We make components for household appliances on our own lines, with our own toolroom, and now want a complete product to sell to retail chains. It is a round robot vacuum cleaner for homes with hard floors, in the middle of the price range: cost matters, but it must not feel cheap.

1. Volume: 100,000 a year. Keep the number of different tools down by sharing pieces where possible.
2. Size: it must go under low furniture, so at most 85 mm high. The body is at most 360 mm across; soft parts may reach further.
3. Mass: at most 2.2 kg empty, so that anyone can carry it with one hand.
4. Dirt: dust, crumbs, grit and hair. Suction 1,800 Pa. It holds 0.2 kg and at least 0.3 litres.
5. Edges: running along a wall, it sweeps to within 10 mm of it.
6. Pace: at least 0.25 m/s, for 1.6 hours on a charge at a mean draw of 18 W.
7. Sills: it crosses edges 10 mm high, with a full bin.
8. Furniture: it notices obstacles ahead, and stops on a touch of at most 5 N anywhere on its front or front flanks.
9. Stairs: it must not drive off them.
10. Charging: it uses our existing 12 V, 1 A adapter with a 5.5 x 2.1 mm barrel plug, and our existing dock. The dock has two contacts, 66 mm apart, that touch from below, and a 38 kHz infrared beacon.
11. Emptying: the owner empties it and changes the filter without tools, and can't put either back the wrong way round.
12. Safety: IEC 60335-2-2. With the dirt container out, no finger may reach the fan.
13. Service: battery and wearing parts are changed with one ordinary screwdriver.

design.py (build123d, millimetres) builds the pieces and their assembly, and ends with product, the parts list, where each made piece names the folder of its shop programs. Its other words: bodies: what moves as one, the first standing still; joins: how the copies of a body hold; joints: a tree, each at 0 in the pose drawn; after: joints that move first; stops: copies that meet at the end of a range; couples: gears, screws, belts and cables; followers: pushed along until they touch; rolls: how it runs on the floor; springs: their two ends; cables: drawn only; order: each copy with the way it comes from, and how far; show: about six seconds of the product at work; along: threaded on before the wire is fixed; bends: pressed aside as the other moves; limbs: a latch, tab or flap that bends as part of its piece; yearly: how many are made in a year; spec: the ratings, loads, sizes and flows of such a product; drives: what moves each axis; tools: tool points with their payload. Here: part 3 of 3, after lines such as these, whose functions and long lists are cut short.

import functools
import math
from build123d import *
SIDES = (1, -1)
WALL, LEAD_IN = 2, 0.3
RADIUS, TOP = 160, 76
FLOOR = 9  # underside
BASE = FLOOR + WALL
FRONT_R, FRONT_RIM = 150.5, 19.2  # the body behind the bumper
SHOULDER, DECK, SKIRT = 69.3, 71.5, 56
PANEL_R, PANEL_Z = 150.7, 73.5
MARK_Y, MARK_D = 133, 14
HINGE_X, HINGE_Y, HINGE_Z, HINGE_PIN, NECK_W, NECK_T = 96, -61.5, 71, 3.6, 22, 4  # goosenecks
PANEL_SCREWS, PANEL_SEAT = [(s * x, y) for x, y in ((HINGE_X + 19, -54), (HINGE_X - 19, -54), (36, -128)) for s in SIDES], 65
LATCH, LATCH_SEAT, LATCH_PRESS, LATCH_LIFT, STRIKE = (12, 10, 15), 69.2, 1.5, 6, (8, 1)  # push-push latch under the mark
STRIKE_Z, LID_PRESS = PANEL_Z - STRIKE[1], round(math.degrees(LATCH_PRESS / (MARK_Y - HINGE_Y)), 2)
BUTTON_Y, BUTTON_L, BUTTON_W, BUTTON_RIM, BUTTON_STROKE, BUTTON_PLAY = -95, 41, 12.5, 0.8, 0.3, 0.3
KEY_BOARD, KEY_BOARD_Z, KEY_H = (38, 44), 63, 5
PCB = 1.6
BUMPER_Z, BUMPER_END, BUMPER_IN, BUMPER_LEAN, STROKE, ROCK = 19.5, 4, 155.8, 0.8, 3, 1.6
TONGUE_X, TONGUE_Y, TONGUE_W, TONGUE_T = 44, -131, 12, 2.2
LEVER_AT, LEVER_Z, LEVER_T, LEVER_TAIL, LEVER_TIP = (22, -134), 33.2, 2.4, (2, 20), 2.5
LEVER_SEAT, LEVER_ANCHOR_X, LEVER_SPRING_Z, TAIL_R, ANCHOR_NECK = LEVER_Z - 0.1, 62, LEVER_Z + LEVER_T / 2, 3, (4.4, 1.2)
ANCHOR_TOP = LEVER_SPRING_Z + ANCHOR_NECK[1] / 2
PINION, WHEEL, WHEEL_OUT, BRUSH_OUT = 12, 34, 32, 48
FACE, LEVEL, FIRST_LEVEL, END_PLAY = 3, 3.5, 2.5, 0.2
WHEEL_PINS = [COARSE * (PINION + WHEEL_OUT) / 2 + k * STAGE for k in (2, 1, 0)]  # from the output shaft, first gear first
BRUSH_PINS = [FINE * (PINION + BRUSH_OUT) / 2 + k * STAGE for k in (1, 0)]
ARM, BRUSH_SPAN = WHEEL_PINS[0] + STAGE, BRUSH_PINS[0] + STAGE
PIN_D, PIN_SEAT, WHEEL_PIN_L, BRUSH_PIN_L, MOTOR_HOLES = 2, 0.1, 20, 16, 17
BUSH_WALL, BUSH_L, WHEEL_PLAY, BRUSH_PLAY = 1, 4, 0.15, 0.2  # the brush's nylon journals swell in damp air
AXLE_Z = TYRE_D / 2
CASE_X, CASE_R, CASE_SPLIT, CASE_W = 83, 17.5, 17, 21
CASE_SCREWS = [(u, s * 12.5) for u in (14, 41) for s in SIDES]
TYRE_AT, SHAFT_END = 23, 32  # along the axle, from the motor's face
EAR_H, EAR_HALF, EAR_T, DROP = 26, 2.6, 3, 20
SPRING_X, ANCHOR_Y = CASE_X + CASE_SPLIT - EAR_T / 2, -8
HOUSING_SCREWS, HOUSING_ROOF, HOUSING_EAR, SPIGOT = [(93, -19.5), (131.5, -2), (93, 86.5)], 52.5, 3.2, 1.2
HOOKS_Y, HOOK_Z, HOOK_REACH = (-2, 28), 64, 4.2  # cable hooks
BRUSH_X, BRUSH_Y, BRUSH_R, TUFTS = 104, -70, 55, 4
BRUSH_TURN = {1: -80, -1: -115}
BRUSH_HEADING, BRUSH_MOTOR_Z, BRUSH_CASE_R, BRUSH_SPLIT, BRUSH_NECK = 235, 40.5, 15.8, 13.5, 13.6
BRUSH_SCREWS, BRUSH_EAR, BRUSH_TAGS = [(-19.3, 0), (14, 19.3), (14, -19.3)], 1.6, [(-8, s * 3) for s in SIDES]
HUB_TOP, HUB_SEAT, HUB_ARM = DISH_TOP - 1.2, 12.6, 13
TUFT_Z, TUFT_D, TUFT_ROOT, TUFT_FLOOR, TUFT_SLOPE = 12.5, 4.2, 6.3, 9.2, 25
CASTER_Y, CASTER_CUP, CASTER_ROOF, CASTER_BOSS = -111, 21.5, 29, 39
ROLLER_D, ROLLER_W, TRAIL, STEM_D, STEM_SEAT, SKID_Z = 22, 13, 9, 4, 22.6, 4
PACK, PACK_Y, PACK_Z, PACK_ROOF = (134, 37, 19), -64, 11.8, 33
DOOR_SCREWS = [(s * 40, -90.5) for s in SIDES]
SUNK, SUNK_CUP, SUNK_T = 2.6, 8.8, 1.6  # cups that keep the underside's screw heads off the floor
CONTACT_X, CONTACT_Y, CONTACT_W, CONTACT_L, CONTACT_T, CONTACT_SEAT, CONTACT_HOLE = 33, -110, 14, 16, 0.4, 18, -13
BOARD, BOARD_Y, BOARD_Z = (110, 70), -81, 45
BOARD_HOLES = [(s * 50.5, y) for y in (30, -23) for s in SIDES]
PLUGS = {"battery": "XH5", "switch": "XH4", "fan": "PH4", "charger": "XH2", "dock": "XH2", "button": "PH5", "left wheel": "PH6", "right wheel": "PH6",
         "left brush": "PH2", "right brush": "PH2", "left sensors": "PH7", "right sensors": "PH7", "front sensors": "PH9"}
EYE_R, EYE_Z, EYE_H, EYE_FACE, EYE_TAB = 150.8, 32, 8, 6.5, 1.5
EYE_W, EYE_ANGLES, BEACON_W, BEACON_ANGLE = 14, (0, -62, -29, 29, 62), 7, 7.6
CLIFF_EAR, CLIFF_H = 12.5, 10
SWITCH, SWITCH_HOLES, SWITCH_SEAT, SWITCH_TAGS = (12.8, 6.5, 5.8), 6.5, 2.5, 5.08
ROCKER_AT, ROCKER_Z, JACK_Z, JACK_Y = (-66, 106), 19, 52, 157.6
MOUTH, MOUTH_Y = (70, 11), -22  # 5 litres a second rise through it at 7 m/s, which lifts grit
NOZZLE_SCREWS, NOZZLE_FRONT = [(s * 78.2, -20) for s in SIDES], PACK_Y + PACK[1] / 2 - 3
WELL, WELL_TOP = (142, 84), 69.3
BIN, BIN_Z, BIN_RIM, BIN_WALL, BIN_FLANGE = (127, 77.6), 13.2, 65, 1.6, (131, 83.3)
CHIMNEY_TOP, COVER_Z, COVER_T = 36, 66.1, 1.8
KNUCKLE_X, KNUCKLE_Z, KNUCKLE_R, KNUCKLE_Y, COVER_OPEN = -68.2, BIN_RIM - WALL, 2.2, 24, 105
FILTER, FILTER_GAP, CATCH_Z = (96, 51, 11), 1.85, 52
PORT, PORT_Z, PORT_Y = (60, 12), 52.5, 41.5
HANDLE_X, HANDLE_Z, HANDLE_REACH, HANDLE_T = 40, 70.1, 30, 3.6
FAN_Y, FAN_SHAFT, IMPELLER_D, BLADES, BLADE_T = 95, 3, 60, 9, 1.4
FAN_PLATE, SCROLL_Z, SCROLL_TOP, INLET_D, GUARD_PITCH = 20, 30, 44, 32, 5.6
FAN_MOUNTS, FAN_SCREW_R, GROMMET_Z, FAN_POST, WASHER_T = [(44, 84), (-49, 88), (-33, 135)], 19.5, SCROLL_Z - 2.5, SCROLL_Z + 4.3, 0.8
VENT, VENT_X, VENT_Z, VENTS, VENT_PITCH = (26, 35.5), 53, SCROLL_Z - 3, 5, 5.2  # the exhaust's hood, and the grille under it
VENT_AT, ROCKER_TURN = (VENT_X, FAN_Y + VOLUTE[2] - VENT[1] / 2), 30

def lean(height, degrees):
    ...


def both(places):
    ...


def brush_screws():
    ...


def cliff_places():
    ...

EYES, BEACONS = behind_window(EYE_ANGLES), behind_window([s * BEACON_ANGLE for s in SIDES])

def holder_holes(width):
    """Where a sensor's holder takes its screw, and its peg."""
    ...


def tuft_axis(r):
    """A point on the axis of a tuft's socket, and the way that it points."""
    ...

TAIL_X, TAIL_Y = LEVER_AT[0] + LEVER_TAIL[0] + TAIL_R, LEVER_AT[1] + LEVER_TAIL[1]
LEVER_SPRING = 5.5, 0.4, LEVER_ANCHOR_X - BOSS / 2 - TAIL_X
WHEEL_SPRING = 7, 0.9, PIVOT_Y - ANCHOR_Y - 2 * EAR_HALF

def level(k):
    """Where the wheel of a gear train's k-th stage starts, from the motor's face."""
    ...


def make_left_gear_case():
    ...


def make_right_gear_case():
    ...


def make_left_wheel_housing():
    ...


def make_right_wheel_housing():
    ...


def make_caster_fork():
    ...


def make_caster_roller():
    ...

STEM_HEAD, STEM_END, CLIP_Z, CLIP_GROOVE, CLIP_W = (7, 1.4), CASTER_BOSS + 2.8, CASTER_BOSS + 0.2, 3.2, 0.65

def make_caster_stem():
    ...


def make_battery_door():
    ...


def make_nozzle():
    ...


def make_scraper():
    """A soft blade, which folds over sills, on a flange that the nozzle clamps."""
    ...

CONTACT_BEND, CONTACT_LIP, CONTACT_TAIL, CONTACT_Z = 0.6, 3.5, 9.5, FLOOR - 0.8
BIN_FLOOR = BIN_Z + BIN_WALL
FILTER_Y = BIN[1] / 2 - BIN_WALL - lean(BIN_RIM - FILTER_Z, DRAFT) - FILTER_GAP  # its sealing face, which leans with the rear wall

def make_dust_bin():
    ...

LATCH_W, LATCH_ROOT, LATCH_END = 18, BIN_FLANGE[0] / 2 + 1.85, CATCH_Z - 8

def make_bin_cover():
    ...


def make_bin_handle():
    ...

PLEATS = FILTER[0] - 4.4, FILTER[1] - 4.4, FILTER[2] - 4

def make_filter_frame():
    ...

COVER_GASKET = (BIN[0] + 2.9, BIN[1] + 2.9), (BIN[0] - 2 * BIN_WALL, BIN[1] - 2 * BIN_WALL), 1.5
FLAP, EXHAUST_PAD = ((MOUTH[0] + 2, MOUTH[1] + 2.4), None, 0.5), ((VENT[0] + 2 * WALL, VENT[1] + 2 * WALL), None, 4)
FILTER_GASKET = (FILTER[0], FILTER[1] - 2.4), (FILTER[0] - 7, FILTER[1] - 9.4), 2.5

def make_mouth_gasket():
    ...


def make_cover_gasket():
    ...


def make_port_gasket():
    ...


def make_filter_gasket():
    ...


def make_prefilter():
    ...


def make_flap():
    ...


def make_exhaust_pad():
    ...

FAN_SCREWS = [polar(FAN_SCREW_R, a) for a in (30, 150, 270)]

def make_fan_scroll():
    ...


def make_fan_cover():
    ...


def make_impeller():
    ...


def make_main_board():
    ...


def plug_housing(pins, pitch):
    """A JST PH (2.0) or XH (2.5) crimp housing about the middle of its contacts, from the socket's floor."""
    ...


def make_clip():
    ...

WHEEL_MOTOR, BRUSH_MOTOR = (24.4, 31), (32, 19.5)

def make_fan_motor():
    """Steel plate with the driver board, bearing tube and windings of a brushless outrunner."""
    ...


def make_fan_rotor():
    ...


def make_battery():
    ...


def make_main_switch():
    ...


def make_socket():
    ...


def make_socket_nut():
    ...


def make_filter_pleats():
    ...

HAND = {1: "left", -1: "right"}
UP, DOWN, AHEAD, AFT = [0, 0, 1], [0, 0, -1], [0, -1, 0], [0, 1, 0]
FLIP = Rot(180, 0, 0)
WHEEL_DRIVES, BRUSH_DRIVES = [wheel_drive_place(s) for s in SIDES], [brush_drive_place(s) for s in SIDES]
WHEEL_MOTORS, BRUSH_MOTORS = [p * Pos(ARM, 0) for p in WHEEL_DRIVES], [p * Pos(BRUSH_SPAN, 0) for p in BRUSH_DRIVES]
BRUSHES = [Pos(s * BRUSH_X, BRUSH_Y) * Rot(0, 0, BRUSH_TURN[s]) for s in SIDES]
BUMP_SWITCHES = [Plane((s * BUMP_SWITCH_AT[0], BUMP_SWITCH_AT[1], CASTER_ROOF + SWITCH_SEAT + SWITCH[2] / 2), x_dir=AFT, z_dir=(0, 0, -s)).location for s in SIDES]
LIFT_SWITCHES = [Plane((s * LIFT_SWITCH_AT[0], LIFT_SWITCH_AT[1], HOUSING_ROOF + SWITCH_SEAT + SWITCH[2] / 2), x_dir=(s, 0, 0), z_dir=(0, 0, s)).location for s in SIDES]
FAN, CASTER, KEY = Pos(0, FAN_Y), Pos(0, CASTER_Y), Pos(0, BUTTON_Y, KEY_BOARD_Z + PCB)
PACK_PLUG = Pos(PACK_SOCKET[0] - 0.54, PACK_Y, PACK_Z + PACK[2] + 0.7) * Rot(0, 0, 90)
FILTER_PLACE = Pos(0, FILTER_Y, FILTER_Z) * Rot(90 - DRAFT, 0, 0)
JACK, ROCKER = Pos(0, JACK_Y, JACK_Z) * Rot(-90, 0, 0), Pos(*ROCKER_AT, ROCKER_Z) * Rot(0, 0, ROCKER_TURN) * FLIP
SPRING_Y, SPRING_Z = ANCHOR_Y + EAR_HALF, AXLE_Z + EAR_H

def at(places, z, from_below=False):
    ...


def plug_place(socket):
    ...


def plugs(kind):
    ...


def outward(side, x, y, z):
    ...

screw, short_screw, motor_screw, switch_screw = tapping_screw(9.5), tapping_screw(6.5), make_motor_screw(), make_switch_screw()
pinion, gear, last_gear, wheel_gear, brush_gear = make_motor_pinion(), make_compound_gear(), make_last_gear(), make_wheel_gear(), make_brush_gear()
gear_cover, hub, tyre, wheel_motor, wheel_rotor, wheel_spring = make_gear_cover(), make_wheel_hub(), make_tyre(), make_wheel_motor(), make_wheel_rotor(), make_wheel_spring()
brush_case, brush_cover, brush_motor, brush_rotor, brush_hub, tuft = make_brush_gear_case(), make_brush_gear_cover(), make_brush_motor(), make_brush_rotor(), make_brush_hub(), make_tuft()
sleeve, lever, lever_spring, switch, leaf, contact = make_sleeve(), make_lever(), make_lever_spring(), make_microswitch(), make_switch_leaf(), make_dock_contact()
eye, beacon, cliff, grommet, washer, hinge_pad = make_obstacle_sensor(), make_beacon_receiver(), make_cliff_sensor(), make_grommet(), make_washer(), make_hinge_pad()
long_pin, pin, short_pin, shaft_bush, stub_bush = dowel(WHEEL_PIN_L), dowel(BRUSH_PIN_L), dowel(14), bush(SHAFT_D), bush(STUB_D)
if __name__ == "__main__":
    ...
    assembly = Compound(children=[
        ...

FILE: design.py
        *[p * screw for p in at(both([(LEVER_ANCHOR_X, TAIL_Y)]), ANCHOR_TOP)],  # Spring screw
        *[p * switch for p in BUMP_SWITCHES + LIFT_SWITCHES],  # Microswitch
        *[p * leaf for p in BUMP_SWITCHES + LIFT_SWITCHES],  # Microswitch leaf
        *[Pos(0, 0, SWITCH[2] / 2) * Pos((p * Pos(-SWITCH_HOLES / 2, 0)).position) * switch_screw for p in BUMP_SWITCHES + LIFT_SWITCHES],  # Switch screw
        WHEEL_DRIVES[0] * make_left_gear_case(),  # Left gear case-1
        WHEEL_DRIVES[1] * make_right_gear_case(),  # Right gear case-1
        *[p * gear_cover for p in WHEEL_DRIVES],  # Gear cover
        *[p * q * screw for p in WHEEL_DRIVES for q in at(CASE_SCREWS, CASE_SPLIT + 1.5)],  # Case screw
        *[p * wheel_motor for p in WHEEL_MOTORS],  # Wheel motor
        *[p * wheel_rotor for p in WHEEL_MOTORS],  # Wheel rotor
        *[p * Pos(0, s * MOTOR_HOLES / 2, WALL) * motor_screw for p in WHEEL_MOTORS + BRUSH_MOTORS for s in SIDES],  # Motor screw
        *[p * Pos(0, 0, level(0) - 0.2) * pinion for p in WHEEL_MOTORS + BRUSH_MOTORS],  # Motor pinion
        *[p * Pos(u, 0, PIN_SEAT) * long_pin for p in WHEEL_DRIVES for u in WHEEL_PINS],  # Wheel gear pin
        *[p * Pos(pins[k], 0, level(k)) * gear for drives, pins in ((WHEEL_DRIVES, WHEEL_PINS), (BRUSH_DRIVES, BRUSH_PINS)) for p in drives for k in (0, 1)],  # Compound gear
        *[p * Pos(WHEEL_PINS[2], 0, level(2)) * last_gear for p in WHEEL_DRIVES],  # Last gear
        *[p * Pos(0, 0, level(k) - END_PLAY - BUSH_L) * stub_bush for drives, k in ((WHEEL_DRIVES, 3), (BRUSH_DRIVES, 2)) for p in drives],  # Inner bush
        *[p * Pos(0, 0, z) * shaft_bush for drives, z in ((WHEEL_DRIVES, CASE_W - WALL), (BRUSH_DRIVES, BRUSH_SPLIT)) for p in drives],  # Outer bush
        *[p * wheel_gear for p in WHEEL_DRIVES],  # Wheel gear
        *[p * hub for p in WHEEL_DRIVES],  # Wheel hub
        *[p * tyre for p in WHEEL_DRIVES],  # Tyre
        *[p * Pos(0, 0, SHAFT_END + WALL) * screw for p in WHEEL_DRIVES],  # Wheel screw
        make_left_wheel_housing(),  # Left wheel housing-1
        make_right_wheel_housing(),  # Right wheel housing-1
        *[Pos(s * x, y, AXLE_Z + HOUSING_EAR) * screw for s in SIDES for x, y in HOUSING_SCREWS],  # Housing screw
        *[Pos(s * SPRING_X, SPRING_Y, SPRING_Z) * Rot(-90, 0, 0) * wheel_spring for s in SIDES],  # Wheel spring
        *[p * brush_case for p in BRUSH_DRIVES],  # Brush gear case
        *[p * brush_cover for p in BRUSH_DRIVES],  # Brush gear cover
        *[p * brush_motor for p in BRUSH_MOTORS],  # Brush motor
        *[p * brush_rotor for p in BRUSH_MOTORS],  # Brush rotor
        *[p * Pos(u, 0, PIN_SEAT) * pin for p in BRUSH_DRIVES for u in BRUSH_PINS],  # Brush gear pin
        *[p * Pos(0, 0, BRUSH_MOTOR_Z) * FLIP * brush_gear for p in BRUSHES],  # Brush gear
        *[p * screw for p in at(brush_screws(), BRUSH_MOTOR_Z - BRUSH_SPLIT + BRUSH_EAR)],  # Brush drive screw
        *[p * brush_hub for p in BRUSHES],  # Brush hub
        *[p * Rot(0, 0, k * 360 / TUFTS) * tuft for p in BRUSHES for k in range(TUFTS)],  # Bristle tuft
        *[p * Pos(0, 0, HUB_SEAT - 1.5) * FLIP * screw for p in BRUSHES],  # Brush screw
        CASTER * make_caster_fork(),  # Caster fork-1
        CASTER * outward(1, 0, TRAIL, ROLLER_D / 2) * make_caster_roller(),  # Caster roller-1
        CASTER * outward(1, -WHEEL_PIN_L / 2, TRAIL, ROLLER_D / 2) * long_pin,  # Caster axle-1
        CASTER * make_caster_stem(),  # Caster stem-1
        CASTER * Pos(0, 0, CLIP_Z) * Rot(0, 0, -90) * make_clip(),  # Caster clip-1
        Pos(0, PACK_Y, PACK_Z) * make_battery(),  # Battery-1
        make_battery_door(),  # Battery door-1
        *[p * screw for p in at(DOOR_SCREWS, FLOOR + SUNK, True)],  # Door screw
        make_nozzle(),  # Nozzle-1
        make_scraper(),  # Scraper-1
        *[p * screw for p in at(NOZZLE_SCREWS, FLOOR - WALL + SUNK, True)],  # Nozzle screw
        *[p * contact for p in at(both([(CONTACT_X, CONTACT_Y)]), CONTACT_Z)],  # Dock contact
        *[p * short_screw for p in at(both([(CONTACT_X, CONTACT_Y + CONTACT_HOLE)]), CONTACT_SEAT + CONTACT_T)],  # Contact screw
        make_dust_bin(),  # Dust bin-1
        make_bin_cover(),  # Bin cover-1
        Pos(0, 0, HANDLE_Z) * make_bin_handle(),  # Bin handle-1
        *[outward(s, HANDLE_X - 9.5, 0, HANDLE_Z) * short_pin for s in SIDES],  # Handle pin
        *[Pos(KNUCKLE_X, s * (KNUCKLE_Y - 5), KNUCKLE_Z) * Rot(-90 * s, 0, 0) * short_pin for s in SIDES],  # Cover pin
        FILTER_PLACE * make_filter_frame(),  # Filter frame-1
        FILTER_PLACE * Pos(0, 0, 1.5) * make_filter_pleats(),  # Filter pleats-1
        FILTER_PLACE * Pos(0, 0, 1.5 + PLEATS[2]) * make_prefilter(),  # Prefilter-1
        FILTER_PLACE * Pos(0, 0, -FILTER_GASKET[2]) * make_filter_gasket(),  # Filter gasket-1
        Pos(0, MOUTH_Y, CHIMNEY_TOP) * make_flap(),  # Flap-1
        Pos(0, 0, COVER_Z - COVER_GASKET[2]) * make_cover_gasket(),  # Cover gasket-1
        Pos(0, MOUTH_Y, BASE) * make_mouth_gasket(),  # Mouth gasket-1
        Pos(0, PORT_Y, PORT_Z) * Rot(90, 0, 0) * make_port_gasket(),  # Port gasket-1
        Pos(*VENT_AT, VENT_Z) * make_exhaust_pad(),  # Exhaust pad-1
        FAN * make_fan_scroll(),  # Fan scroll-1
        FAN * make_fan_cover(),  # Fan cover-1
        FAN * make_impeller(),  # Impeller-1
        FAN * make_fan_motor(),  # Fan motor-1
        FAN * make_fan_rotor(),  # Fan rotor-1
        *[FAN * p * screw for p in at(FAN_SCREWS, FAN_PLATE - WALL, True)],  # Fan motor screw
        *[p * grommet for p in at(FAN_MOUNTS, GROMMET_Z)],  # Grommet
        *[p * washer for p in at(FAN_MOUNTS, FAN_POST)],  # Washer
        *[p * screw for p in at(FAN_MOUNTS, FAN_POST + WASHER_T)],  # Fan screw
        Pos(0, BOARD_Y, BOARD_Z) * make_main_board(),  # Main board-1
        *[Pos(0, BOARD_Y) * p * screw for p in at(BOARD_HOLES, BOARD_Z + PCB)],  # Board screw
        *[plug for plug in plugs("XH5") + [PACK_PLUG * plug_housing(5, 2.5)]],  # Plug XH5
        *[plug for plug in plugs("XH4")],  # Plug XH4
        *[plug for plug in plugs("XH2")],  # Plug XH2
        *[plug for plug in plugs("PH2")],  # Plug PH2
        *[plug for plug in plugs("PH4")],  # Plug PH4
        *[plug for plug in plugs("PH5")],  # Plug PH5
        *[plug for plug in plugs("PH6")],  # Plug PH6
        *[plug for plug in plugs("PH7")],  # Plug PH7
        *[plug for plug in plugs("PH9")],  # Plug PH9
        *[p * eye for p in EYES],  # Obstacle sensor
        *[p * beacon for p in BEACONS],  # Beacon receiver
        *[p * cliff for p in cliff_places()],  # Cliff sensor
        *[p * Pos(*holder_holes(width)[0], EYE_TAB) * screw for places, width in ((EYES, EYE_W), (BEACONS, BEACON_W)) for p in places],  # Sensor screw
        *[p * Pos(CLIFF_EAR, 0, CLIFF_H + 1.5) * screw for p in cliff_places()],  # Cliff sensor screw
        ROCKER * make_main_switch(),  # Main switch-1
        JACK * make_socket(),  # Charging socket-1
        JACK * Pos(0, 0, -5.66) * make_socket_nut(),  # Socket nut-1
    ])


# ---------------------------------------------------------------- product

def copies(name, first, last=None):
    return [f"{name}-{k}" for k in range(first, (last or first) + 1)]


def share(name, each, k, skip=0):
    """The copies that belong to the k-th of several like groups."""
    return copies(name, skip + each * (k - 1) + 1, skip + each * k)


def put(names, way=None, travel=40):
    return {"put": [names] if isinstance(names, str) else names, **({"from": way, "travel": travel} if way else {})}

def point(place, *where):
    return list((place * Pos(*where)).position)


def hinge(name, on, where, axis, **more):
    return {"name": name, "type": "hinge", "on": on, "moves": name, "at": where, "axis": axis, **more}


def wire(d, colour, corners, ends_on):
    """One core along straight runs, with bends of 3.3 diameters at the corners."""
    ways, through = [(b - a).normalized() for a, b in zip(corners, corners[1:])], []
    for corner, before, after in zip(corners[1:], ways, ways[1:]):
        reach = lean(3.3 * d, before.get_angle(after) / 2)
        through += [["frame", list(corner - before * reach), list(before)], ["frame", list(corner + after * reach), list(after)]]
    return {"d": d, "finish": f"{colour} plastic", "through": [["frame", list(corners[0]), list(ways[0])], *through, [ends_on, list(corners[-1]), list(ways[-1])]]}


def contact_along(socket, pin):
    """How far a plug's contact of this number lies from the plug's middle."""
    return (pin - (int(PLUGS[socket][2]) + 1) / 2) * (2 if PLUGS[socket][0] == "P" else 2.5)


def lead(d, colours, socket, z, *corners, along=0, ends_on="frame", pins=(), tags=()):
    """Cores side by side, from a plug on the main board straight up to z and on through the corners.
    With pins, each rises from its own contact and they meet at the first corner. With tags, they part at the last corner, each for its own."""
    start = plug_place(socket) * Pos(along, 0, 6.8 if PLUGS[socket][0] == "P" else 8.2)
    corners, colours = [start.position, Vector(start.position.X, start.position.Y, z), *map(Vector, corners)], colours.split()
    ways = [(b - a).normalized() for a, b in zip(corners, corners[1:])]
    beside = start.x_axis.direction * (d + 0.1)
    shifts = [beside]
    for before, after in zip(ways, ways[1:]):
        shifts.append(beside - before * beside.dot(before + after) / before.dot(before + after))
        beside = shifts[-1] - after * shifts[-1].dot(after)
    runs = [[c + shift * (k - (len(colours) - 1) / 2) for c, shift in zip(corners, [*shifts, beside])] for k in range(len(colours))]
    for run, pin in zip(runs, pins):
        run[:2] = [c + start.x_axis.direction * (contact_along(socket, pin) - along) for c in corners[:2]]
    return [wire(d, colour, [*run, Vector(tags[k])] if tags else run, ends_on) for k, (colour, run) in enumerate(zip(colours, runs))]


def down_to(where, z):
    return [(*where[:2], z), tuple(where)]


WHITE, BLACK, GREY, CLEAR_GREY = "#f4f4f4 plastic", "#161616 plastic", "#55585c plastic", "clear"
MADE = {
    "Chassis": ("ABS", BLACK), "Upper shell": ("ABS", WHITE), "Front panel": ("ABS", WHITE), "Lid": ("ABS", WHITE), "Button": ("PC", "#262626 plastic"),
    "Bumper": ("ABS", WHITE), "Window": ("PC", "#302e2a plastic"), "Buffer strip": ("rubber EPDM", "#242424 rubber"),
    "Lever": ("acetal (POM)", WHITE), "Sleeve": ("PA6", WHITE), "Lever spring": ("stainless steel 304", "stainless steel"),
    "Left gear case": ("ABS", GREY), "Right gear case": ("ABS", GREY), "Gear cover": ("ABS", GREY), "Motor pinion": ("acetal (POM)", WHITE), "Compound gear": ("acetal (POM)", WHITE),
    "Last gear": ("PA6", "#e8dfc0 plastic"), "Wheel gear": ("acetal (POM)", WHITE), "Wheel hub": ("ABS", BLACK), "Tyre": ("rubber NR", "black rubber"),
    "Left wheel housing": ("ABS", BLACK), "Right wheel housing": ("ABS", BLACK), "Wheel spring": ("stainless steel 304", "stainless steel"),
    "Brush gear case": ("ABS", GREY), "Brush gear cover": ("ABS", GREY), "Brush gear": ("PA6", "#e8dfc0 plastic"), "Brush hub": ("PA6", BLACK),
    "Caster fork": ("acetal (POM)", BLACK), "Caster roller": ("PA6", BLACK), "Caster stem": ("cold-heading steel C10C", "zinc steel"),
    "Battery door": ("ABS", BLACK), "Nozzle": ("ABS", BLACK), "Scraper": ("rubber EPDM", "black rubber"), "Dock contact": ("brass C260", "nickel"),
    "Dust bin": ("ABS", CLEAR_GREY), "Bin cover": ("ABS", CLEAR_GREY), "Bin handle": ("ABS", GREY), "Filter frame": ("ABS", GREY), "Flap": ("rubber EPDM", "black rubber"),
    "Cover gasket": ("foam", "black foam"), "Mouth gasket": ("foam", "black foam"), "Port gasket": ("foam", "black foam"), "Exhaust pad": ("foam", "grey foam"),
    "Filter gasket": ("foam", "black foam"), "Prefilter": ("foam", "grey foam"), "Hinge pad": ("foam", "black foam"),
    "Fan scroll": ("ABS", GREY), "Fan cover": ("ABS", GREY), "Impeller": ("PA6-GF30", WHITE), "Main board": ("FR4", "green"), "Button board": ("FR4", "green"),
}
FACE_HOLES = [{"male": False, "d": 3, "pitch": 0.5, "from": [0, s * MOTOR_HOLES / 2, 0], "to": [0, s * MOTOR_HOLES / 2, -3.5]} for s in SIDES]
WHEEL_MOTOR_NAME = "brushed DC motor 370, 7.4 V 3 W 5600 rpm, with knurled shaft, suppressor and magnetic encoder"
BRUSH_MOTOR_NAME = "brushed DC motor 500, 7.4 V 1 W 5000 rpm, with knurled shaft and suppressor"
FAN_MOTOR_NAME = "brushless outrunner motor 2606, 7.4 V 11 W 16000 rpm, with knurled shaft, driver board and Hall encoder output"
SWITCH_NAME, KEY_NAME = "microswitch D2F-01FL with leaf lever, 30 V 0.1 A", "tactile switch 6 x 6 x 5, 12 V 50 mA"
LATCH_NAME = "miniature magnetic push-push latch, snap-in, 3 N spring, 4 N magnet, 6 mm lift"
BOUGHT = {
    **{f"{name} screw": {"bought": "TAPPING 2.9x9.5"} for name in ("Shell", "Panel", "Button board", "Sleeve", "Spring", "Case", "Wheel", "Housing", "Brush drive", "Brush",
                                                                 "Door", "Nozzle", "Fan motor", "Fan", "Board", "Sensor", "Cliff sensor")},
    "Contact screw": {"bought": "TAPPING 2.9x6.5"}, "Motor screw": {"bought": "ISO7045 M3x5"},  # the motor screws have a nylon locking patch
    "Switch screw": {"bought": "thread-forming pan head screw 2 x 10", "material": "steel", "finish": "zinc steel", "grams": 0.3,
                     "threads": [{"male": True, "d": 2, "pitch": -0.8, "from": [0, 0, 0], "to": [0, 0, -10]}]},
    "Wheel gear pin": {"bought": "ISO2338 2x20"}, "Brush gear pin": {"bought": "ISO2338 2x16"}, "Caster axle": {"bought": "ISO2338 2x20"}, "Caster clip": {"bought": "DIN6799 3.2"},
    **{f"{name} pin": {"bought": "knurled steel pin 2 x 14", "material": "steel", "finish": "steel", "grams": 0.35} for name in ("Handle", "Cover")},
    "Lid latch": {"bought": LATCH_NAME, "material": "acetal (POM)", "finish": BLACK, "grams": 2.2}, "Latch plunger": {"bought": LATCH_NAME, "material": "acetal (POM)", "finish": BLACK, "grams": 1},
    "Latch strike": {"bought": "steel strike disc 8 x 1", "material": "steel", "finish": "zinc steel", "grams": 0.4},
    "Washer": {"bought": "wide washer DIN 9021, 3.2 x 9 x 0.8", "material": "steel", "finish": "zinc steel", "grams": 0.35},
    "Main switch": {"bought": "SWITCH rocker"}, "Charging socket": {"bought": "JACK 5.5x2.1"}, "Socket nut": {"bought": "ISO4035 M8x1"},
    "Wheel motor": {"bought": WHEEL_MOTOR_NAME, "material": "steel", "finish": "zinc steel", "grams": 52, "threads": FACE_HOLES},
    "Wheel rotor": {"bought": WHEEL_MOTOR_NAME, "material": "steel", "finish": "steel", "grams": 3},
    "Brush motor": {"bought": BRUSH_MOTOR_NAME, "material": "steel", "finish": "zinc steel", "grams": 44, "threads": FACE_HOLES},
    "Brush rotor": {"bought": BRUSH_MOTOR_NAME, "material": "steel", "finish": "steel", "grams": 0.6},
    "Fan motor": {"bought": FAN_MOTOR_NAME, "material": "steel", "finish": "zinc steel", "grams": 32},
    "Fan rotor": {"bought": FAN_MOTOR_NAME, "material": "steel", "finish": "steel", "grams": 16},
    "Battery": {"bought": "Li-ion battery pack 2S2P 18650, 7.4 V 4.4 Ah, with protection, balancer, thermistor and socket", "material": "PVC", "finish": "#2a62c4 plastic", "grams": 195},
    "Microswitch": {"bought": SWITCH_NAME, "material": "PBT-GF30", "finish": BLACK, "grams": 0.6},
    # The leaf swings on a hinge and presses the switch's plunger
    "Microswitch leaf": {"bought": SWITCH_NAME, "material": "stainless spring steel 301", "finish": "stainless steel", "grams": 0.1, "flexible": True},
    "Key": {"bought": KEY_NAME, "material": "PA6", "finish": "steel", "grams": 0.3}, "Key plunger": {"bought": KEY_NAME, "material": "PA6", "finish": BLACK, "grams": 0.05},
    "Obstacle sensor": {"bought": "infrared reflex sensor module 3.3 V 20 mA, side looking", "material": "PC", "finish": "#20244a plastic", "grams": 1.5},
    "Beacon receiver": {"bought": "infrared receiver module 38 kHz, 3.3 V 1 mA, in a collimating holder", "material": "PC", "finish": "#20244a plastic", "grams": 1},
    "Cliff sensor": {"bought": "infrared reflex sensor module 3.3 V 20 mA, down looking", "material": "PC", "finish": "#20244a plastic", "grams": 2},
    "Inner bush": {"bought": "oiled sintered bronze bush 6 x 8 x 4", "material": "sintered bronze", "finish": "bronze", "grams": 0.6},
    "Outer bush": {"bought": "oiled sintered bronze bush 8 x 10 x 4", "material": "sintered bronze", "finish": "bronze", "grams": 0.8},
    # Each plug latches in a socket that belongs to its board
    **{f"Plug {kind}": {"bought": f"JST {kind} crimp housing with contacts", "material": "PA6", "finish": WHITE, "grams": 0.3} for kind in sorted(set(PLUGS.values()))},
    "Grommet": {"bought": "rubber grommet 5 x 7.5 x 2", "material": "rubber", "finish": "black rubber", "grams": 0.4},
    "Bristle tuft": {"bought": "tuft of nylon bristles 0.2 x 50", "material": "PA6", "finish": "#101010 plastic", "grams": 0.6},
    "Filter pleats": {"bought": "pleated filter medium E11, 92 x 47 x 7", "material": "felt", "finish": "white felt", "grams": 3},
}

# The button only rests on the key's plunger, whose dome returns it; the two move as one body
BODIES = {
    "frame": ["Chassis-1"], "lid": ["Lid-1", "Latch strike-1"], "latch": ["Latch plunger-1"], "button": ["Button-1", "Key plunger-1"],
    "bumper": ["Bumper-1", "Window-1", "Buffer strip-1", *copies("Obstacle sensor", 1, len(EYES)), *copies("Beacon receiver", 1, len(BEACONS)), *copies("Sensor screw", 1, len(EYES + BEACONS))],
    "bin": ["Dust bin-1", "Filter frame-1", "Filter pleats-1", "Prefilter-1", "Filter gasket-1", "Flap-1"],
    "bin cover": ["Bin cover-1", "Cover gasket-1", *copies("Handle pin", 1, 2), *copies("Cover pin", 1, 2)], "handle": ["Bin handle-1"],
    "fan": ["Fan rotor-1", "Impeller-1"], "caster": ["Caster fork-1", "Caster stem-1", "Caster clip-1", "Caster axle-1"], "caster roller": ["Caster roller-1"],
}
BIN_OUT, COVER_LATCH, FLAP_HINGE = {"lid": 90, "bin": 70}, 6, -3.2
JOINTS = [
    hinge("lid", "frame", [0, HINGE_Y, HINGE_Z], [1, 0, 0], range=[-LID_PRESS, 90], holds_by=["Hinge pad-1", "Lid-1"]),
    # A press on the mark frees the plunger, whose spring lifts the lid's edge for a finger; the next press latches it again
    {"name": "latch", "type": "slide", "on": "frame", "moves": "latch", "at": [0, MARK_Y, LATCH_SEAT], "axis": UP, "range": [-LATCH_PRESS, LATCH_LIFT], "holds_by": ["Latch plunger-1", "Lid latch-1"]},
    {"name": "button", "type": "slide", "on": "frame", "moves": "button", "at": [0, BUTTON_Y, PANEL_Z], "axis": DOWN, "range": [-BUTTON_PLAY, BUTTON_STROKE], "holds_by": ["Key plunger-1", "Key-1"]},
    # A knock on the flank swings the bumper about its far sleeve, which is a slide of 1.4 and a turn at once; the turn is given at half stroke
    {"name": "bumper", "type": "turn-slide", "on": "frame", "moves": "bumper", "at": [0, TONGUE_Y, BUMPER_Z + 1], "axis": AFT, "about": UP,
     "range": {"slide": [0, STROKE], "turn": [-ROCK, ROCK]}, "after": {"bumper.slide": STROKE / 2}},
    {"name": "bin", "type": "slide", "on": "frame", "moves": "bin", "at": [0, 0, BIN_RIM], "axis": UP, "range": [0, BIN_OUT["bin"]], "after": {"lid": 90}, "comes_out": True, "holds_by": "hand"},
    hinge("bin cover", "bin", [KNUCKLE_X, 0, KNUCKLE_Z], [0, -1, 0], range=[0, COVER_OPEN], after={**BIN_OUT, "cover latch": COVER_LATCH}, holds_by="hand"),
    hinge("handle", "bin cover", [0, 0, HANDLE_Z], [-1, 0, 0], range=[0, 180], after={"lid": 90}),
    hinge("fan", "frame", [0, FAN_Y, FAN_PLATE + 4], DOWN),
    hinge("caster", "frame", [0, CASTER_Y, CASTER_ROOF + 2], UP),
    hinge("caster roller", "caster", [0, CASTER_Y + TRAIL, ROLLER_D / 2], [1, 0, 0]),
]
# The fan cover is welded by ultrasound, and its energy director isn't drawn
# The caster's stem is also held by its head and clip; the flap is glued along its front edge only
JOINS = [
    ["Window-1", "Bumper-1", "glue"], ["Buffer strip-1", "Bumper-1", "glue"], ["Latch strike-1", "Lid-1", "glue"], ["Lid latch-1", "Upper shell-1", "snap"], ["Key-1", "Button board-1", "solder"],
    ["Caster stem-1", "Caster fork-1", "press"], ["Caster axle-1", "Caster fork-1", "snap"], ["Impeller-1", "Fan rotor-1", "press"], ["Fan cover-1", "Fan scroll-1", "weld"],
    ["Cover gasket-1", "Bin cover-1", "glue"], ["Flap-1", "Dust bin-1", "glue"], ["Filter pleats-1", "Filter frame-1", "glue"], ["Filter gasket-1", "Filter frame-1", "glue"], ["Prefilter-1", "Filter frame-1", "press"],
    ["Mouth gasket-1", "Chassis-1", "glue"], ["Port gasket-1", "Fan cover-1", "glue"], ["Exhaust pad-1", "Chassis-1", "glue"], ["Main switch-1", "Chassis-1", "snap"],
]
# The open lid's stop bears the 6 N at its edge that tips the robot on to its nose
STOPS = [
    {"joint": "lid", "at": -LID_PRESS, "between": ["Lid-1", "Upper shell-1"]}, {"joint": "lid", "at": 90, "between": ["Lid-1", "Front panel-1"]},
    {"joint": "bin cover", "at": COVER_OPEN, "between": ["Bin cover-1", "Dust bin-1"]},
    {"joint": "button", "at": -BUTTON_PLAY, "between": ["Button-1", "Front panel-1"]}, {"joint": "button", "at": BUTTON_STROKE, "between": ["Key plunger-1", "Key-1"]},
    {"joint": "bumper.slide", "at": 0, "between": ["Bumper-1", "Sleeve-3"]}, {"joint": "bumper.slide", "at": STROKE, "between": ["Bumper-1", "Sleeve-3"]},
    {"joint": "bin", "at": 0, "between": ["Dust bin-1", "Chassis-1"]}, *({"joint": "handle", "at": end, "between": ["Bin handle-1", "Bin cover-1"]} for end in (0, 180)),
]
FOLLOWERS = [{"joint": "latch", "between": ["Latch plunger-1", "Latch strike-1"], "toward": 1}]
COUPLES, SPRINGS, BENDS, DRIVES, CABLES, MODULES, LAST_STEPS = [], [], [], [], [], [], []


def gear_train(output, on, place, axis, stages):
    """Bodies, hinges and meshes from an output shaft back to its motor. A stage: name, copies, place on the arm, teeth that its pinion drives."""
    driven = output
    for name, pieces, u, count in stages:
        BODIES[name] = pieces
        JOINTS.append(hinge(name, on, point(place, u, 0, level(1)), axis))
        COUPLES.append({"follows": name, "drive": driven, "ratio": -count / PINION, "between": [pieces[0], BODIES[driven][0]]})
        driven = name


for k, s in enumerate(SIDES, 1):
    hand, out, back = HAND[s], [s, 0, 0], [-s, 0, 0]
    arm, wheel, brush, lever_body = f"{hand} suspension", f"{hand} wheel", f"{hand} brush", f"{hand} lever"
    case, housing = (f"{hand.title()} {name}-1" for name in ("gear case", "wheel housing"))
    lever_piece = f"Lever-{k}"
    gears, brush_gears = share("Compound gear", 2, k), share("Compound gear", 2, k, 4)
    wheel_pins, brush_pins, tufts = share("Wheel gear pin", 3, k), share("Brush gear pin", 2, k), share("Bristle tuft", TUFTS, k)

    # Wheel: 60.7 to 1, so 5600 rpm give 92 rpm and 0.31 m/s
    BODIES[arm] = [case, f"Gear cover-{k}", f"Wheel motor-{k}", f"Inner bush-{k}", f"Outer bush-{k}", *wheel_pins, *share("Case screw", 4, k), *share("Motor screw", 2, k)]
    BODIES[wheel] = [f"Wheel gear-{k}", f"Wheel hub-{k}", f"Tyre-{k}", f"Wheel screw-{k}"]
    JOINTS += [hinge(arm, "frame", point(WHEEL_MOTORS[k - 1], 0, 0, CASE_W / 2), [1, 0, 0], range=[0, DROP], lifted=True), hinge(wheel, arm, point(WHEEL_DRIVES[k - 1], 0, 0, CASE_W), [1, 0, 0])]
    gear_train(wheel, arm, WHEEL_DRIVES[k - 1], [1, 0, 0], [
        (f"{wheel} gear 3", [f"Last gear-{k}"], WHEEL_PINS[2], WHEEL_OUT), (f"{wheel} gear 2", [gears[1]], WHEEL_PINS[1], WHEEL),
        (f"{wheel} gear 1", [gears[0]], WHEEL_PINS[0], WHEEL), (f"{wheel} rotor", [f"Motor pinion-{k}", f"Wheel rotor-{k}"], ARM, WHEEL)])
    STOPS += [{"joint": arm, "at": end, "between": [case, housing]} for end in (0, DROP)]
    SPRINGS.append({"copy": f"Wheel spring-{k}", "from": ["frame", [s * SPRING_X, SPRING_Y, SPRING_Z]], "to": [arm, [s * SPRING_X, SPRING_Y + WHEEL_SPRING[2], SPRING_Z]]})
    DRIVES.append({"joint": wheel, "by": [f"Wheel motor-{k}", f"Wheel rotor-{k}"], "rated": 0.1, "peak": 0.25, "speed": 550})

    # Side brush: 32.1 to 1, so 5000 rpm give 155 rpm
    BODIES[brush] = [f"Brush gear-{k}", f"Brush hub-{k}", f"Brush screw-{k}", *tufts]
    JOINTS.append(hinge(brush, "frame", [s * BRUSH_X, BRUSH_Y, FRONT_RIM + 2], [0, 0, -s]))
    gear_train(brush, "frame", BRUSH_DRIVES[k - 1], [0, 0, -s], [
        (f"{brush} gear 2", [brush_gears[1]], BRUSH_PINS[1], BRUSH_OUT), (f"{brush} gear 1", [brush_gears[0]], BRUSH_PINS[0], WHEEL),
        (f"{brush} rotor", [f"Motor pinion-{k + 2}", f"Brush rotor-{k}"], BRUSH_SPAN, WHEEL)])
    DRIVES.append({"joint": brush, "by": [f"Brush motor-{k}", f"Brush rotor-{k}"], "rated": 0.03, "peak": 0.08, "speed": 930})

    # Bumper lever: its spring returns the bumper, its tail trips the switch
    BODIES[lever_body] = [lever_piece]
    JOINTS.append(hinge(lever_body, "frame", [s * LEVER_AT[0], LEVER_AT[1], LEVER_Z + 1], [0, 0, s], range=[0, 9.8]))
    FOLLOWERS.append({"joint": lever_body, "between": [lever_piece, "Bumper-1"], "toward": -1})
    SPRINGS.append({"copy": f"Lever spring-{k}", "from": [lever_body, [s * TAIL_X, TAIL_Y, LEVER_SPRING_Z]], "to": ["frame", [s * (TAIL_X + LEVER_SPRING[2]), TAIL_Y, LEVER_SPRING_Z]]})
    BENDS += [[f"Microswitch leaf-{k}", lever_piece], [f"Microswitch leaf-{k + 2}", case]]

    JOINS += [[f"Motor pinion-{k}", f"Wheel rotor-{k}", "press"], [f"Motor pinion-{k + 2}", f"Brush rotor-{k}", "press"], [f"Tyre-{k}", f"Wheel hub-{k}", "press"],
              [f"Hinge pad-{k}", "Upper shell-1", "glue"], [f"Handle pin-{k}", "Bin cover-1", "press"], [f"Cover pin-{k}", "Bin cover-1", "press"],
              [f"Inner bush-{k}", case, "press"], [f"Outer bush-{k}", f"Gear cover-{k}", "press"],
              [f"Inner bush-{k + 2}", f"Brush gear case-{k}", "press"], [f"Outer bush-{k + 2}", f"Brush gear cover-{k}", "press"],
              *[[p, case, "press"] for p in wheel_pins], *[[p, f"Brush gear case-{k}", "press"] for p in brush_pins], *[[t, f"Brush hub-{k}", "glue"] for t in tufts]]

    MODULES += [
        {"group": f"{hand} gear cover", "steps": [put(f"Gear cover-{k}"), put(f"Outer bush-{k}", back)]},
        {"group": f"{hand} drive", "steps": [
            put(case), put(f"Inner bush-{k}", out), put([f"Wheel motor-{k}", f"Wheel rotor-{k}"], back), put(share("Motor screw", 2, k), out), put(f"Motor pinion-{k}", out), put(wheel_pins, out),
            put(gears[0], out), put(gears[1], out), put(f"Last gear-{k}", out), put(f"Wheel gear-{k}", out), put(f"@{hand} gear cover", out), put(share("Case screw", 4, k), out),
            put(f"Wheel hub-{k}", out), put(f"Tyre-{k}", out), put(f"Wheel screw-{k}", out)]},
        put(f"@{hand} drive", UP, 80), put(housing, UP, 60), put(share("Housing screw", 3, k), UP, 50),
        put([f"Microswitch-{k + 2}", f"Microswitch leaf-{k + 2}"], UP), put(f"Switch screw-{k + 2}", UP), put(f"Wheel spring-{k}", UP),
        {"group": f"{hand} brush cover", "steps": [put(f"Brush gear cover-{k}"), put(f"Outer bush-{k + 2}", UP)]},
        {"group": f"{hand} brush drive", "steps": [
            put(f"Brush gear case-{k}"), put(f"Inner bush-{k + 2}", DOWN), put([f"Brush motor-{k}", f"Brush rotor-{k}"], UP), put(share("Motor screw", 2, k, 4), DOWN), put(f"Motor pinion-{k + 2}", DOWN), put(brush_pins, DOWN),
            put(brush_gears[0], DOWN), put(brush_gears[1], DOWN), put(f"Brush gear-{k}", DOWN), put(f"@{hand} brush cover", DOWN)]},
        put(f"@{hand} brush drive", UP, 70), put(share("Brush drive screw", 3, k), UP, 60),
    ]
    LAST_STEPS += [
        {"group": f"{hand} side brush", "steps": [put(f"Brush hub-{k}"), *[put(t, point(Rot(0, 0, BRUSH_TURN[s] + n * 360 / TUFTS), *tuft_axis(TUFT_ROOT)[1]), 20) for n, t in enumerate(tufts)]]},
        put(f"@{hand} side brush", DOWN, 25), put(f"Brush screw-{k}", DOWN, 30),
    ]

DRIVES.append({"joint": "fan", "by": ["Fan motor-1", "Fan rotor-1"], "rated": 0.005, "peak": 0.01, "speed": 96000})

ORDER = [
    put("Chassis-1"), put(copies("Dock contact", 1, 2), UP, 70), put(copies("Contact screw", 1, 2), UP, 60), put("Main switch-1", DOWN),
    put(copies("Cliff sensor", 1, 3), UP, 70), put(copies("Cliff sensor screw", 1, 3), UP, 60),
    {"group": "roller", "steps": [put("Caster roller-1"), put("Caster axle-1", [1, 0, 0])]},
    {"group": "caster", "steps": [put("Caster fork-1"), put("Caster stem-1", DOWN), put("@roller", DOWN)]},
    put("@caster", DOWN), {"put": ["Caster clip-1"], "path": [[0, 8, 0], [0, 0, 40]]}, *MODULES,
    {"group": "fan", "steps": [
        put("Fan scroll-1"), put(["Fan motor-1", "Fan rotor-1"], DOWN), put(copies("Fan motor screw", 1, 3), DOWN), put("Impeller-1", UP), put("Fan cover-1", UP),
        put("Port gasket-1", AHEAD), put(copies("Grommet", 1, 3), UP)]},
    put("Exhaust pad-1", UP, 70), put("@fan", UP, 70), put(copies("Washer", 1, 3), UP, 50), put(copies("Fan screw", 1, 3), UP, 50), put("Mouth gasket-1", UP, 70),
    *[put([f"Microswitch-{k}", f"Microswitch leaf-{k}"], UP, 50) for k in (1, 2)], put(copies("Switch screw", 1, 2), UP, 50),
    {"group": "bumper", "steps": [
        put("Bumper-1"), put("Window-1", AHEAD, 170), put("Buffer strip-1", AHEAD, 170),
        *[{"put": [name], "path": [[0, 0, 4], list(place.y_axis.direction * 4), [0, 0, 45]]} for name, place in zip(BODIES["bumper"][3:], EYES + BEACONS)], put(copies("Sensor screw", 1, len(EYES + BEACONS)), UP, 55)]},
    put("@bumper", AHEAD, 170), put(copies("Sleeve", 3, 4), UP, 65), put(copies("Sleeve screw", 3, 4), UP, 65),
    put(copies("Lever", 1, 2), UP, 55), put(copies("Sleeve", 1, 2), UP, 55), put(copies("Sleeve screw", 1, 2), UP, 55), put(copies("Lever spring", 1, 2), UP, 50), put(copies("Spring screw", 1, 2), UP, 50),
    put("Main board-1", UP), put(copies("Board screw", 1, 4), UP, 45),
    put([name for kind in sorted(set(PLUGS.values())) for name in copies(f"Plug {kind}", 1, list(PLUGS.values()).count(kind))], UP),
    put("Battery-1", DOWN), put("Plug XH5-2", UP), put("Battery door-1", DOWN), put(copies("Door screw", 1, 2), DOWN),
    {"group": "nozzle", "steps": [put("Nozzle-1"), put("Scraper-1", UP)]}, put("@nozzle", DOWN), put(copies("Nozzle screw", 1, 2), DOWN),
    {"group": "filter", "steps": [put("Filter frame-1"), put("Filter pleats-1", AHEAD), put("Prefilter-1", AHEAD), put("Filter gasket-1", AFT)]},
    {"group": "bin cover", "steps": [put("Bin cover-1"), put("Cover gasket-1", DOWN), put("Bin handle-1", UP), put("Handle pin-1", [1, 0, 0]), put("Handle pin-2", [-1, 0, 0])]},
    {"group": "bin", "steps": [put("Dust bin-1"), put("Flap-1", UP), put("@filter", UP, 60), put("@bin cover", UP), put("Cover pin-1", AFT), put("Cover pin-2", AHEAD)]}, put("@bin", UP, 70),
    {"group": "button board", "steps": [put("Button board-1"), put(["Key-1", "Key plunger-1"], UP)]},
    {"group": "front panel", "steps": [put("Front panel-1"), put("Button-1", DOWN), put("@button board", DOWN), put(copies("Button board screw", 1, 2), DOWN)]},
    {"group": "lid", "steps": [put("Lid-1"), put("Latch strike-1", DOWN)]},
    {"group": "top", "steps": [
        put("Upper shell-1"), put(copies("Hinge pad", 1, 2), UP), put("Charging socket-1", AFT), put("Socket nut-1", AHEAD, 20), put(["Lid latch-1", "Latch plunger-1"], UP),
        put("@lid", UP), put("@front panel", UP), put(copies("Panel screw", 1, len(PANEL_SCREWS)), DOWN, 60)]},
    put("@top", UP, 70), put(copies("Shell screw", 1, 6), DOWN, 70), *LAST_STEPS,
]

# Rails: the pack gives 7.4 V at 2.5 A (4.4 A peak) through a slow 5 A fuse and the main switch, on doubled plug contacts; 3.3 V at 0.3 A comes from the main board's step-down converter;
# 12 V at 1 A comes from the charging socket or the dock contacts, each through its own diode, and through a resettable fuse to the charger, which feeds the pack ahead of the switch.
# Wheel motors (0.3 A, 1.2 A stalled): a bridge chip with dead time, which limits them to 0.74 A, by the wheel harnesses, which also carry each encoder's 3.3 V and pulses and the lift switch.
# In reverse the controller holds them to their rated current, at which the body rises 6 mm on its arms; the lift switches trip at 16.
# After a turn at a stair it lets the robot reverse only as far as it has driven straight ahead since turning.
# Brush motors (0.15 A, 0.6 A stalled): a MOSFET and a shunt each, by the brush leads; 0.35 A for a second stops the brush. Fan (1.5 A): a MOSFET, by its lead of supply, return, speed setting and speed signal; diodes clamp both signals.
# Obstacle and cliff sensors (20 mA each, pulsed by a MOSFET), the two receivers that steer it up the dock's beacon, and the bump switches: controller inputs, by the three sensor harnesses.
# Button: a controller input, by the button board's lead; it stops all drives, as do a cliff and a wheel that stays dropped. The main switch cuts every motor's supply.
LANE = WELL[0] / 2 + 6.3  # beside the bin well, under the wheel housings' hooks
TAG_X, TAG_Y = CONTACT_X - 4, CONTACT_Y + CONTACT_HOLE + 2  # where a lead is soldered to its dock contact
WHEEL_PINOUT = {"motor": 2, "ground": 3, "lift": 6}
FRONT_PINOUT = {"eye": 1, "cliff": 2, "right bump": 3, "right beacon": 4, "left bump": 5, "left beacon": 6, "ground": 9}


def to_bumper(colour, socket, z, corner, sensor, along=0):
    """A sensor's lead, which passes under the shell's skirt and follows the bumper."""
    return lead(1.6, colour, socket, z, corner, *down_to(point(sensor, 0, 0.5, EYE_H), SKIRT - 6), along=along, ends_on="bumper")


def switch_tags(switch, y, z):
    """A microswitch's make terminal, and its common one."""
    return [point(switch, x, y, z) for x in (0, -SWITCH_TAGS)]


for k, s in enumerate(SIDES, 1):
    hand = HAND[s]
    near_eye, far_eye = (EYES[EYE_ANGLES.index(s * a)] for a in EYE_ANGLES[3:])
    lift, bump, level_z, bump_z = switch_tags(LIFT_SWITCHES[k - 1], -5, 0), switch_tags(BUMP_SWITCHES[k - 1], -4.5, -s * 0.2), 53.5 + s, 58 + s / 2
    brush_tags = [point(BRUSH_MOTORS[k - 1], *tag, -BRUSH_MOTOR[1] - 2) for tag in BRUSH_TAGS[::-s]]  # the two motors are wired opposite ways round, so that both brushes sweep inward
    CABLES += [
        *lead(2.6, "black", f"{hand} wheel", 63.6, (s * LANE, -40, 62), (s * LANE, 54, 62), *down_to(point(WHEEL_MOTORS[k - 1], 8.6, s * 4.5, -34.6), 60),
              along=contact_along(f"{hand} wheel", WHEEL_PINOUT["motor"]), ends_on=f"{hand} suspension"),
        *lead(1, "black yellow", f"{hand} wheel", 59, (s * 74, -50, 57.5), *[(lift[0][0], y, lift[0][2]) for y in (-15, HOOKS_Y[1] + 3)], pins=(WHEEL_PINOUT["ground"], WHEEL_PINOUT["lift"]), tags=lift),
        *lead(1.2, "red black", f"{hand} brush", 63, (s * 74, -92, 63), tags=brush_tags),
        *to_bumper("orange", f"{hand} sensors", 60.5, (s * 62, -114, 57), near_eye, s * 3),
        *to_bumper("orange", f"{hand} sensors", 66, (s * 62, -82, 67), far_eye),
        *to_bumper("blue", "front sensors", 61.5, (s * 2, -127, 62), BEACONS[k - 1], contact_along("front sensors", FRONT_PINOUT[f"{hand} beacon"])),
        *lead(1.6, "green", f"{hand} sensors", 60.5, (s * 41, -103, 60), (s * 57, -99, 53), (s * 62, -78, 53), (s * 90, -68, 46), (s * 132, -40, 44),
              *down_to(point(cliff_places()[k], 0, 0, CLIFF_H + 1.5), 44), along=-s * 3),
        *lead(0.9, "yellow black", "front sensors", bump_z, *down_to((*bump[1][:2], 44), bump_z), along=s * 7,
              pins=(FRONT_PINOUT[f"{hand} bump"], FRONT_PINOUT["ground"] + s / 4), tags=bump),  # the two returns lie side by side in one crimp
        *lead(1.4, "red red", "switch", 66 + s, (-52, -49, 66 + s), (-68, -48.5, level_z), (-LANE, -38, level_z), (-LANE, 76, level_z), *down_to(point(ROCKER, s * 3.5, 0, -17), level_z), along=s * 2.5),
    ]
CABLES += [
    *lead(1.4, "red red white black black", "battery", 62, (-24, -98, 60), (-43, -98, 60), (-43, -80, 58), (-60.5, -80, 57), *down_to(point(PACK_PLUG, 0, 0, 8.2), 55),
          pins=(1, 2, 3, 4, 5)),  # with slack to lower the pack
    *lead(1.3, "black", "dock", 60.5, *down_to((TAG_X, TAG_Y, CONTACT_SEAT + CONTACT_T), 60.5), along=1.25),
    *lead(1.3, "red", "dock", 60.5, (12, -116, 60), (5, -119, 54), *down_to((-TAG_X, TAG_Y, CONTACT_SEAT + CONTACT_T), 54), along=-1.25),
    *lead(1.1, "black red yellow blue", "fan", 60, (27, -57, 60), (66, -55, 50), (LANE - 1, -44, 49), (LANE - 1, FAN_Y, 49), (LANE - 1, FAN_Y, FAN_PLATE + 0.5), (30, FAN_Y, FAN_PLATE + 0.5),
          pins=(1, 2, 3, 4)),
    *lead(1.3, "red black", "charger", 63, (54, -50, 62), (68, -48.5, 54), (LANE, -38, 54), (LANE, 76, 54), (30, 126, JACK_Z), (0, 128, JACK_Z - 1), (0, JACK_Y - 13, JACK_Z - 1)),
    *lead(0.8, "red white green yellow black", "button", 59.5, (0, -80, 57.5), (26, -80, 57.5), (26, -102, 57.5), (26, -102, 65.1), (26, -64, 65.1), (0, -64, 65.1),
          (0, BUTTON_Y + KEY_BOARD[1] / 2 - 1, 65.1), pins=(1, 2, 3, 4, 5)),  # pin to pin, with slack to lift the top
    *to_bumper("orange", "front sensors", 60.5, (-8, -123, 60.5), EYES[0], contact_along("front sensors", FRONT_PINOUT["eye"])),
    *lead(1.6, "green", "front sensors", 60, (-6, -123, 59), *down_to(point(cliff_places()[0], -5, 0, CLIFF_H + 1.5), 44), along=contact_along("front sensors", FRONT_PINOUT["cliff"])),
]


def sweeping(turns):
    return {"left brush": 360 * turns, "right brush": 360 * turns, "fan": 1800 * turns}


product = {
    "name": "Round robot vacuum cleaner",
    "yearly": 100000,
    "pieces": {**{name: {"folder": name.lower().replace(" ", "_"), "material": material, "finish": finish} for name, (material, finish) in MADE.items()}, **BOUGHT},
    "bodies": BODIES, "joins": JOINS, "joints": JOINTS, "stops": STOPS, "couples": COUPLES, "followers": FOLLOWERS, "springs": SPRINGS, "bends": BENDS, "drives": DRIVES,
    "limbs": [
        {"name": "flap", "of": "Flap-1", "box": [[-MOUTH[0], FLAP_HINGE, -1], [MOUTH[0], MOUTH[1], 2]], "at": [0, MOUTH_Y + FLAP_HINGE, CHIMNEY_TOP + FLAP[2]], "axis": [1, 0, 0], "range": [0, 60]},
        {"name": "cover latch", "of": "Bin cover-1", "box": [[BIN[0] / 2, -LATCH_W, LATCH_END - 1], [WELL[0], LATCH_W, BIN_RIM]], "at": [LATCH_ROOT, 0, BIN_RIM], "axis": [0, -1, 0],
         "range": [0, COVER_LATCH], "after": BIN_OUT}],
    "rolls": {"along": AHEAD, "wheels": [["left wheel", "Tyre-1"], ["right wheel", "Tyre-2"], ["caster roller", "Caster roller-1"]]},
    "tools": [{"on": "Dust bin-1", "at": [0, 0, BIN_FLOOR], "payload_kg": 0.2}],
    "cables": CABLES, "order": ORDER,
    "show": [
        {"move": {"button": BUTTON_STROKE}, "seconds": 0.2},
        {"move": {"button": 0, "flap": 60}, "light": True, "seconds": 0.2},
        {"move": {"roll": 400, **sweeping(3)}, "seconds": 1.4, "steady": True},
        {"move": {"bumper.slide": STROKE / 2, "bumper.turn": 1}, "seconds": 0.15},
        {"move": {"bumper.slide": STROKE, "bumper.turn": 0}, "seconds": 0.15},
        {"move": {"bumper.slide": 0, "roll": 200, "caster": 180, **sweeping(5)}, "seconds": 1},
        {"move": {"lid": -LID_PRESS, "flap": 0}, "seconds": 0.2},
        {"move": {"lid": 90}, "seconds": 0.8},
        {"move": {"handle": 90}, "seconds": 0.4},
        {"move": {"bin": BIN_OUT["bin"]}, "seconds": 0.8},
        {"move": {"cover latch": COVER_LATCH, "handle": 0}, "seconds": 0.3},
        {"move": {"bin cover": 90}, "seconds": 0.7},
    ],
    "spec": {
        "size": [2 * RADIUS, 2 * RADIUS, TOP], "grams": 1900,
        "volts": 7.4, "watts": 18, "run_hours": 1.6,
        "flows": [  # from the nozzle to the pre-filter, and from behind the filter to the exhaust pad, under which lies the grille
            {"of": "air", "bar": 0.018, "in": [0, MOUTH_Y, FLOOR], "out": [0, FILTER_Y - FILTER[2] - 5, PORT_Z], "open": {"flap": 60}, "bore": 6},
            {"of": "air", "bar": 0.018, "in": [0, PORT_Y - 3, PORT_Z], "out": [*VENT_AT, SCROLL_Z + 5], "bore": 3}],
    },
}
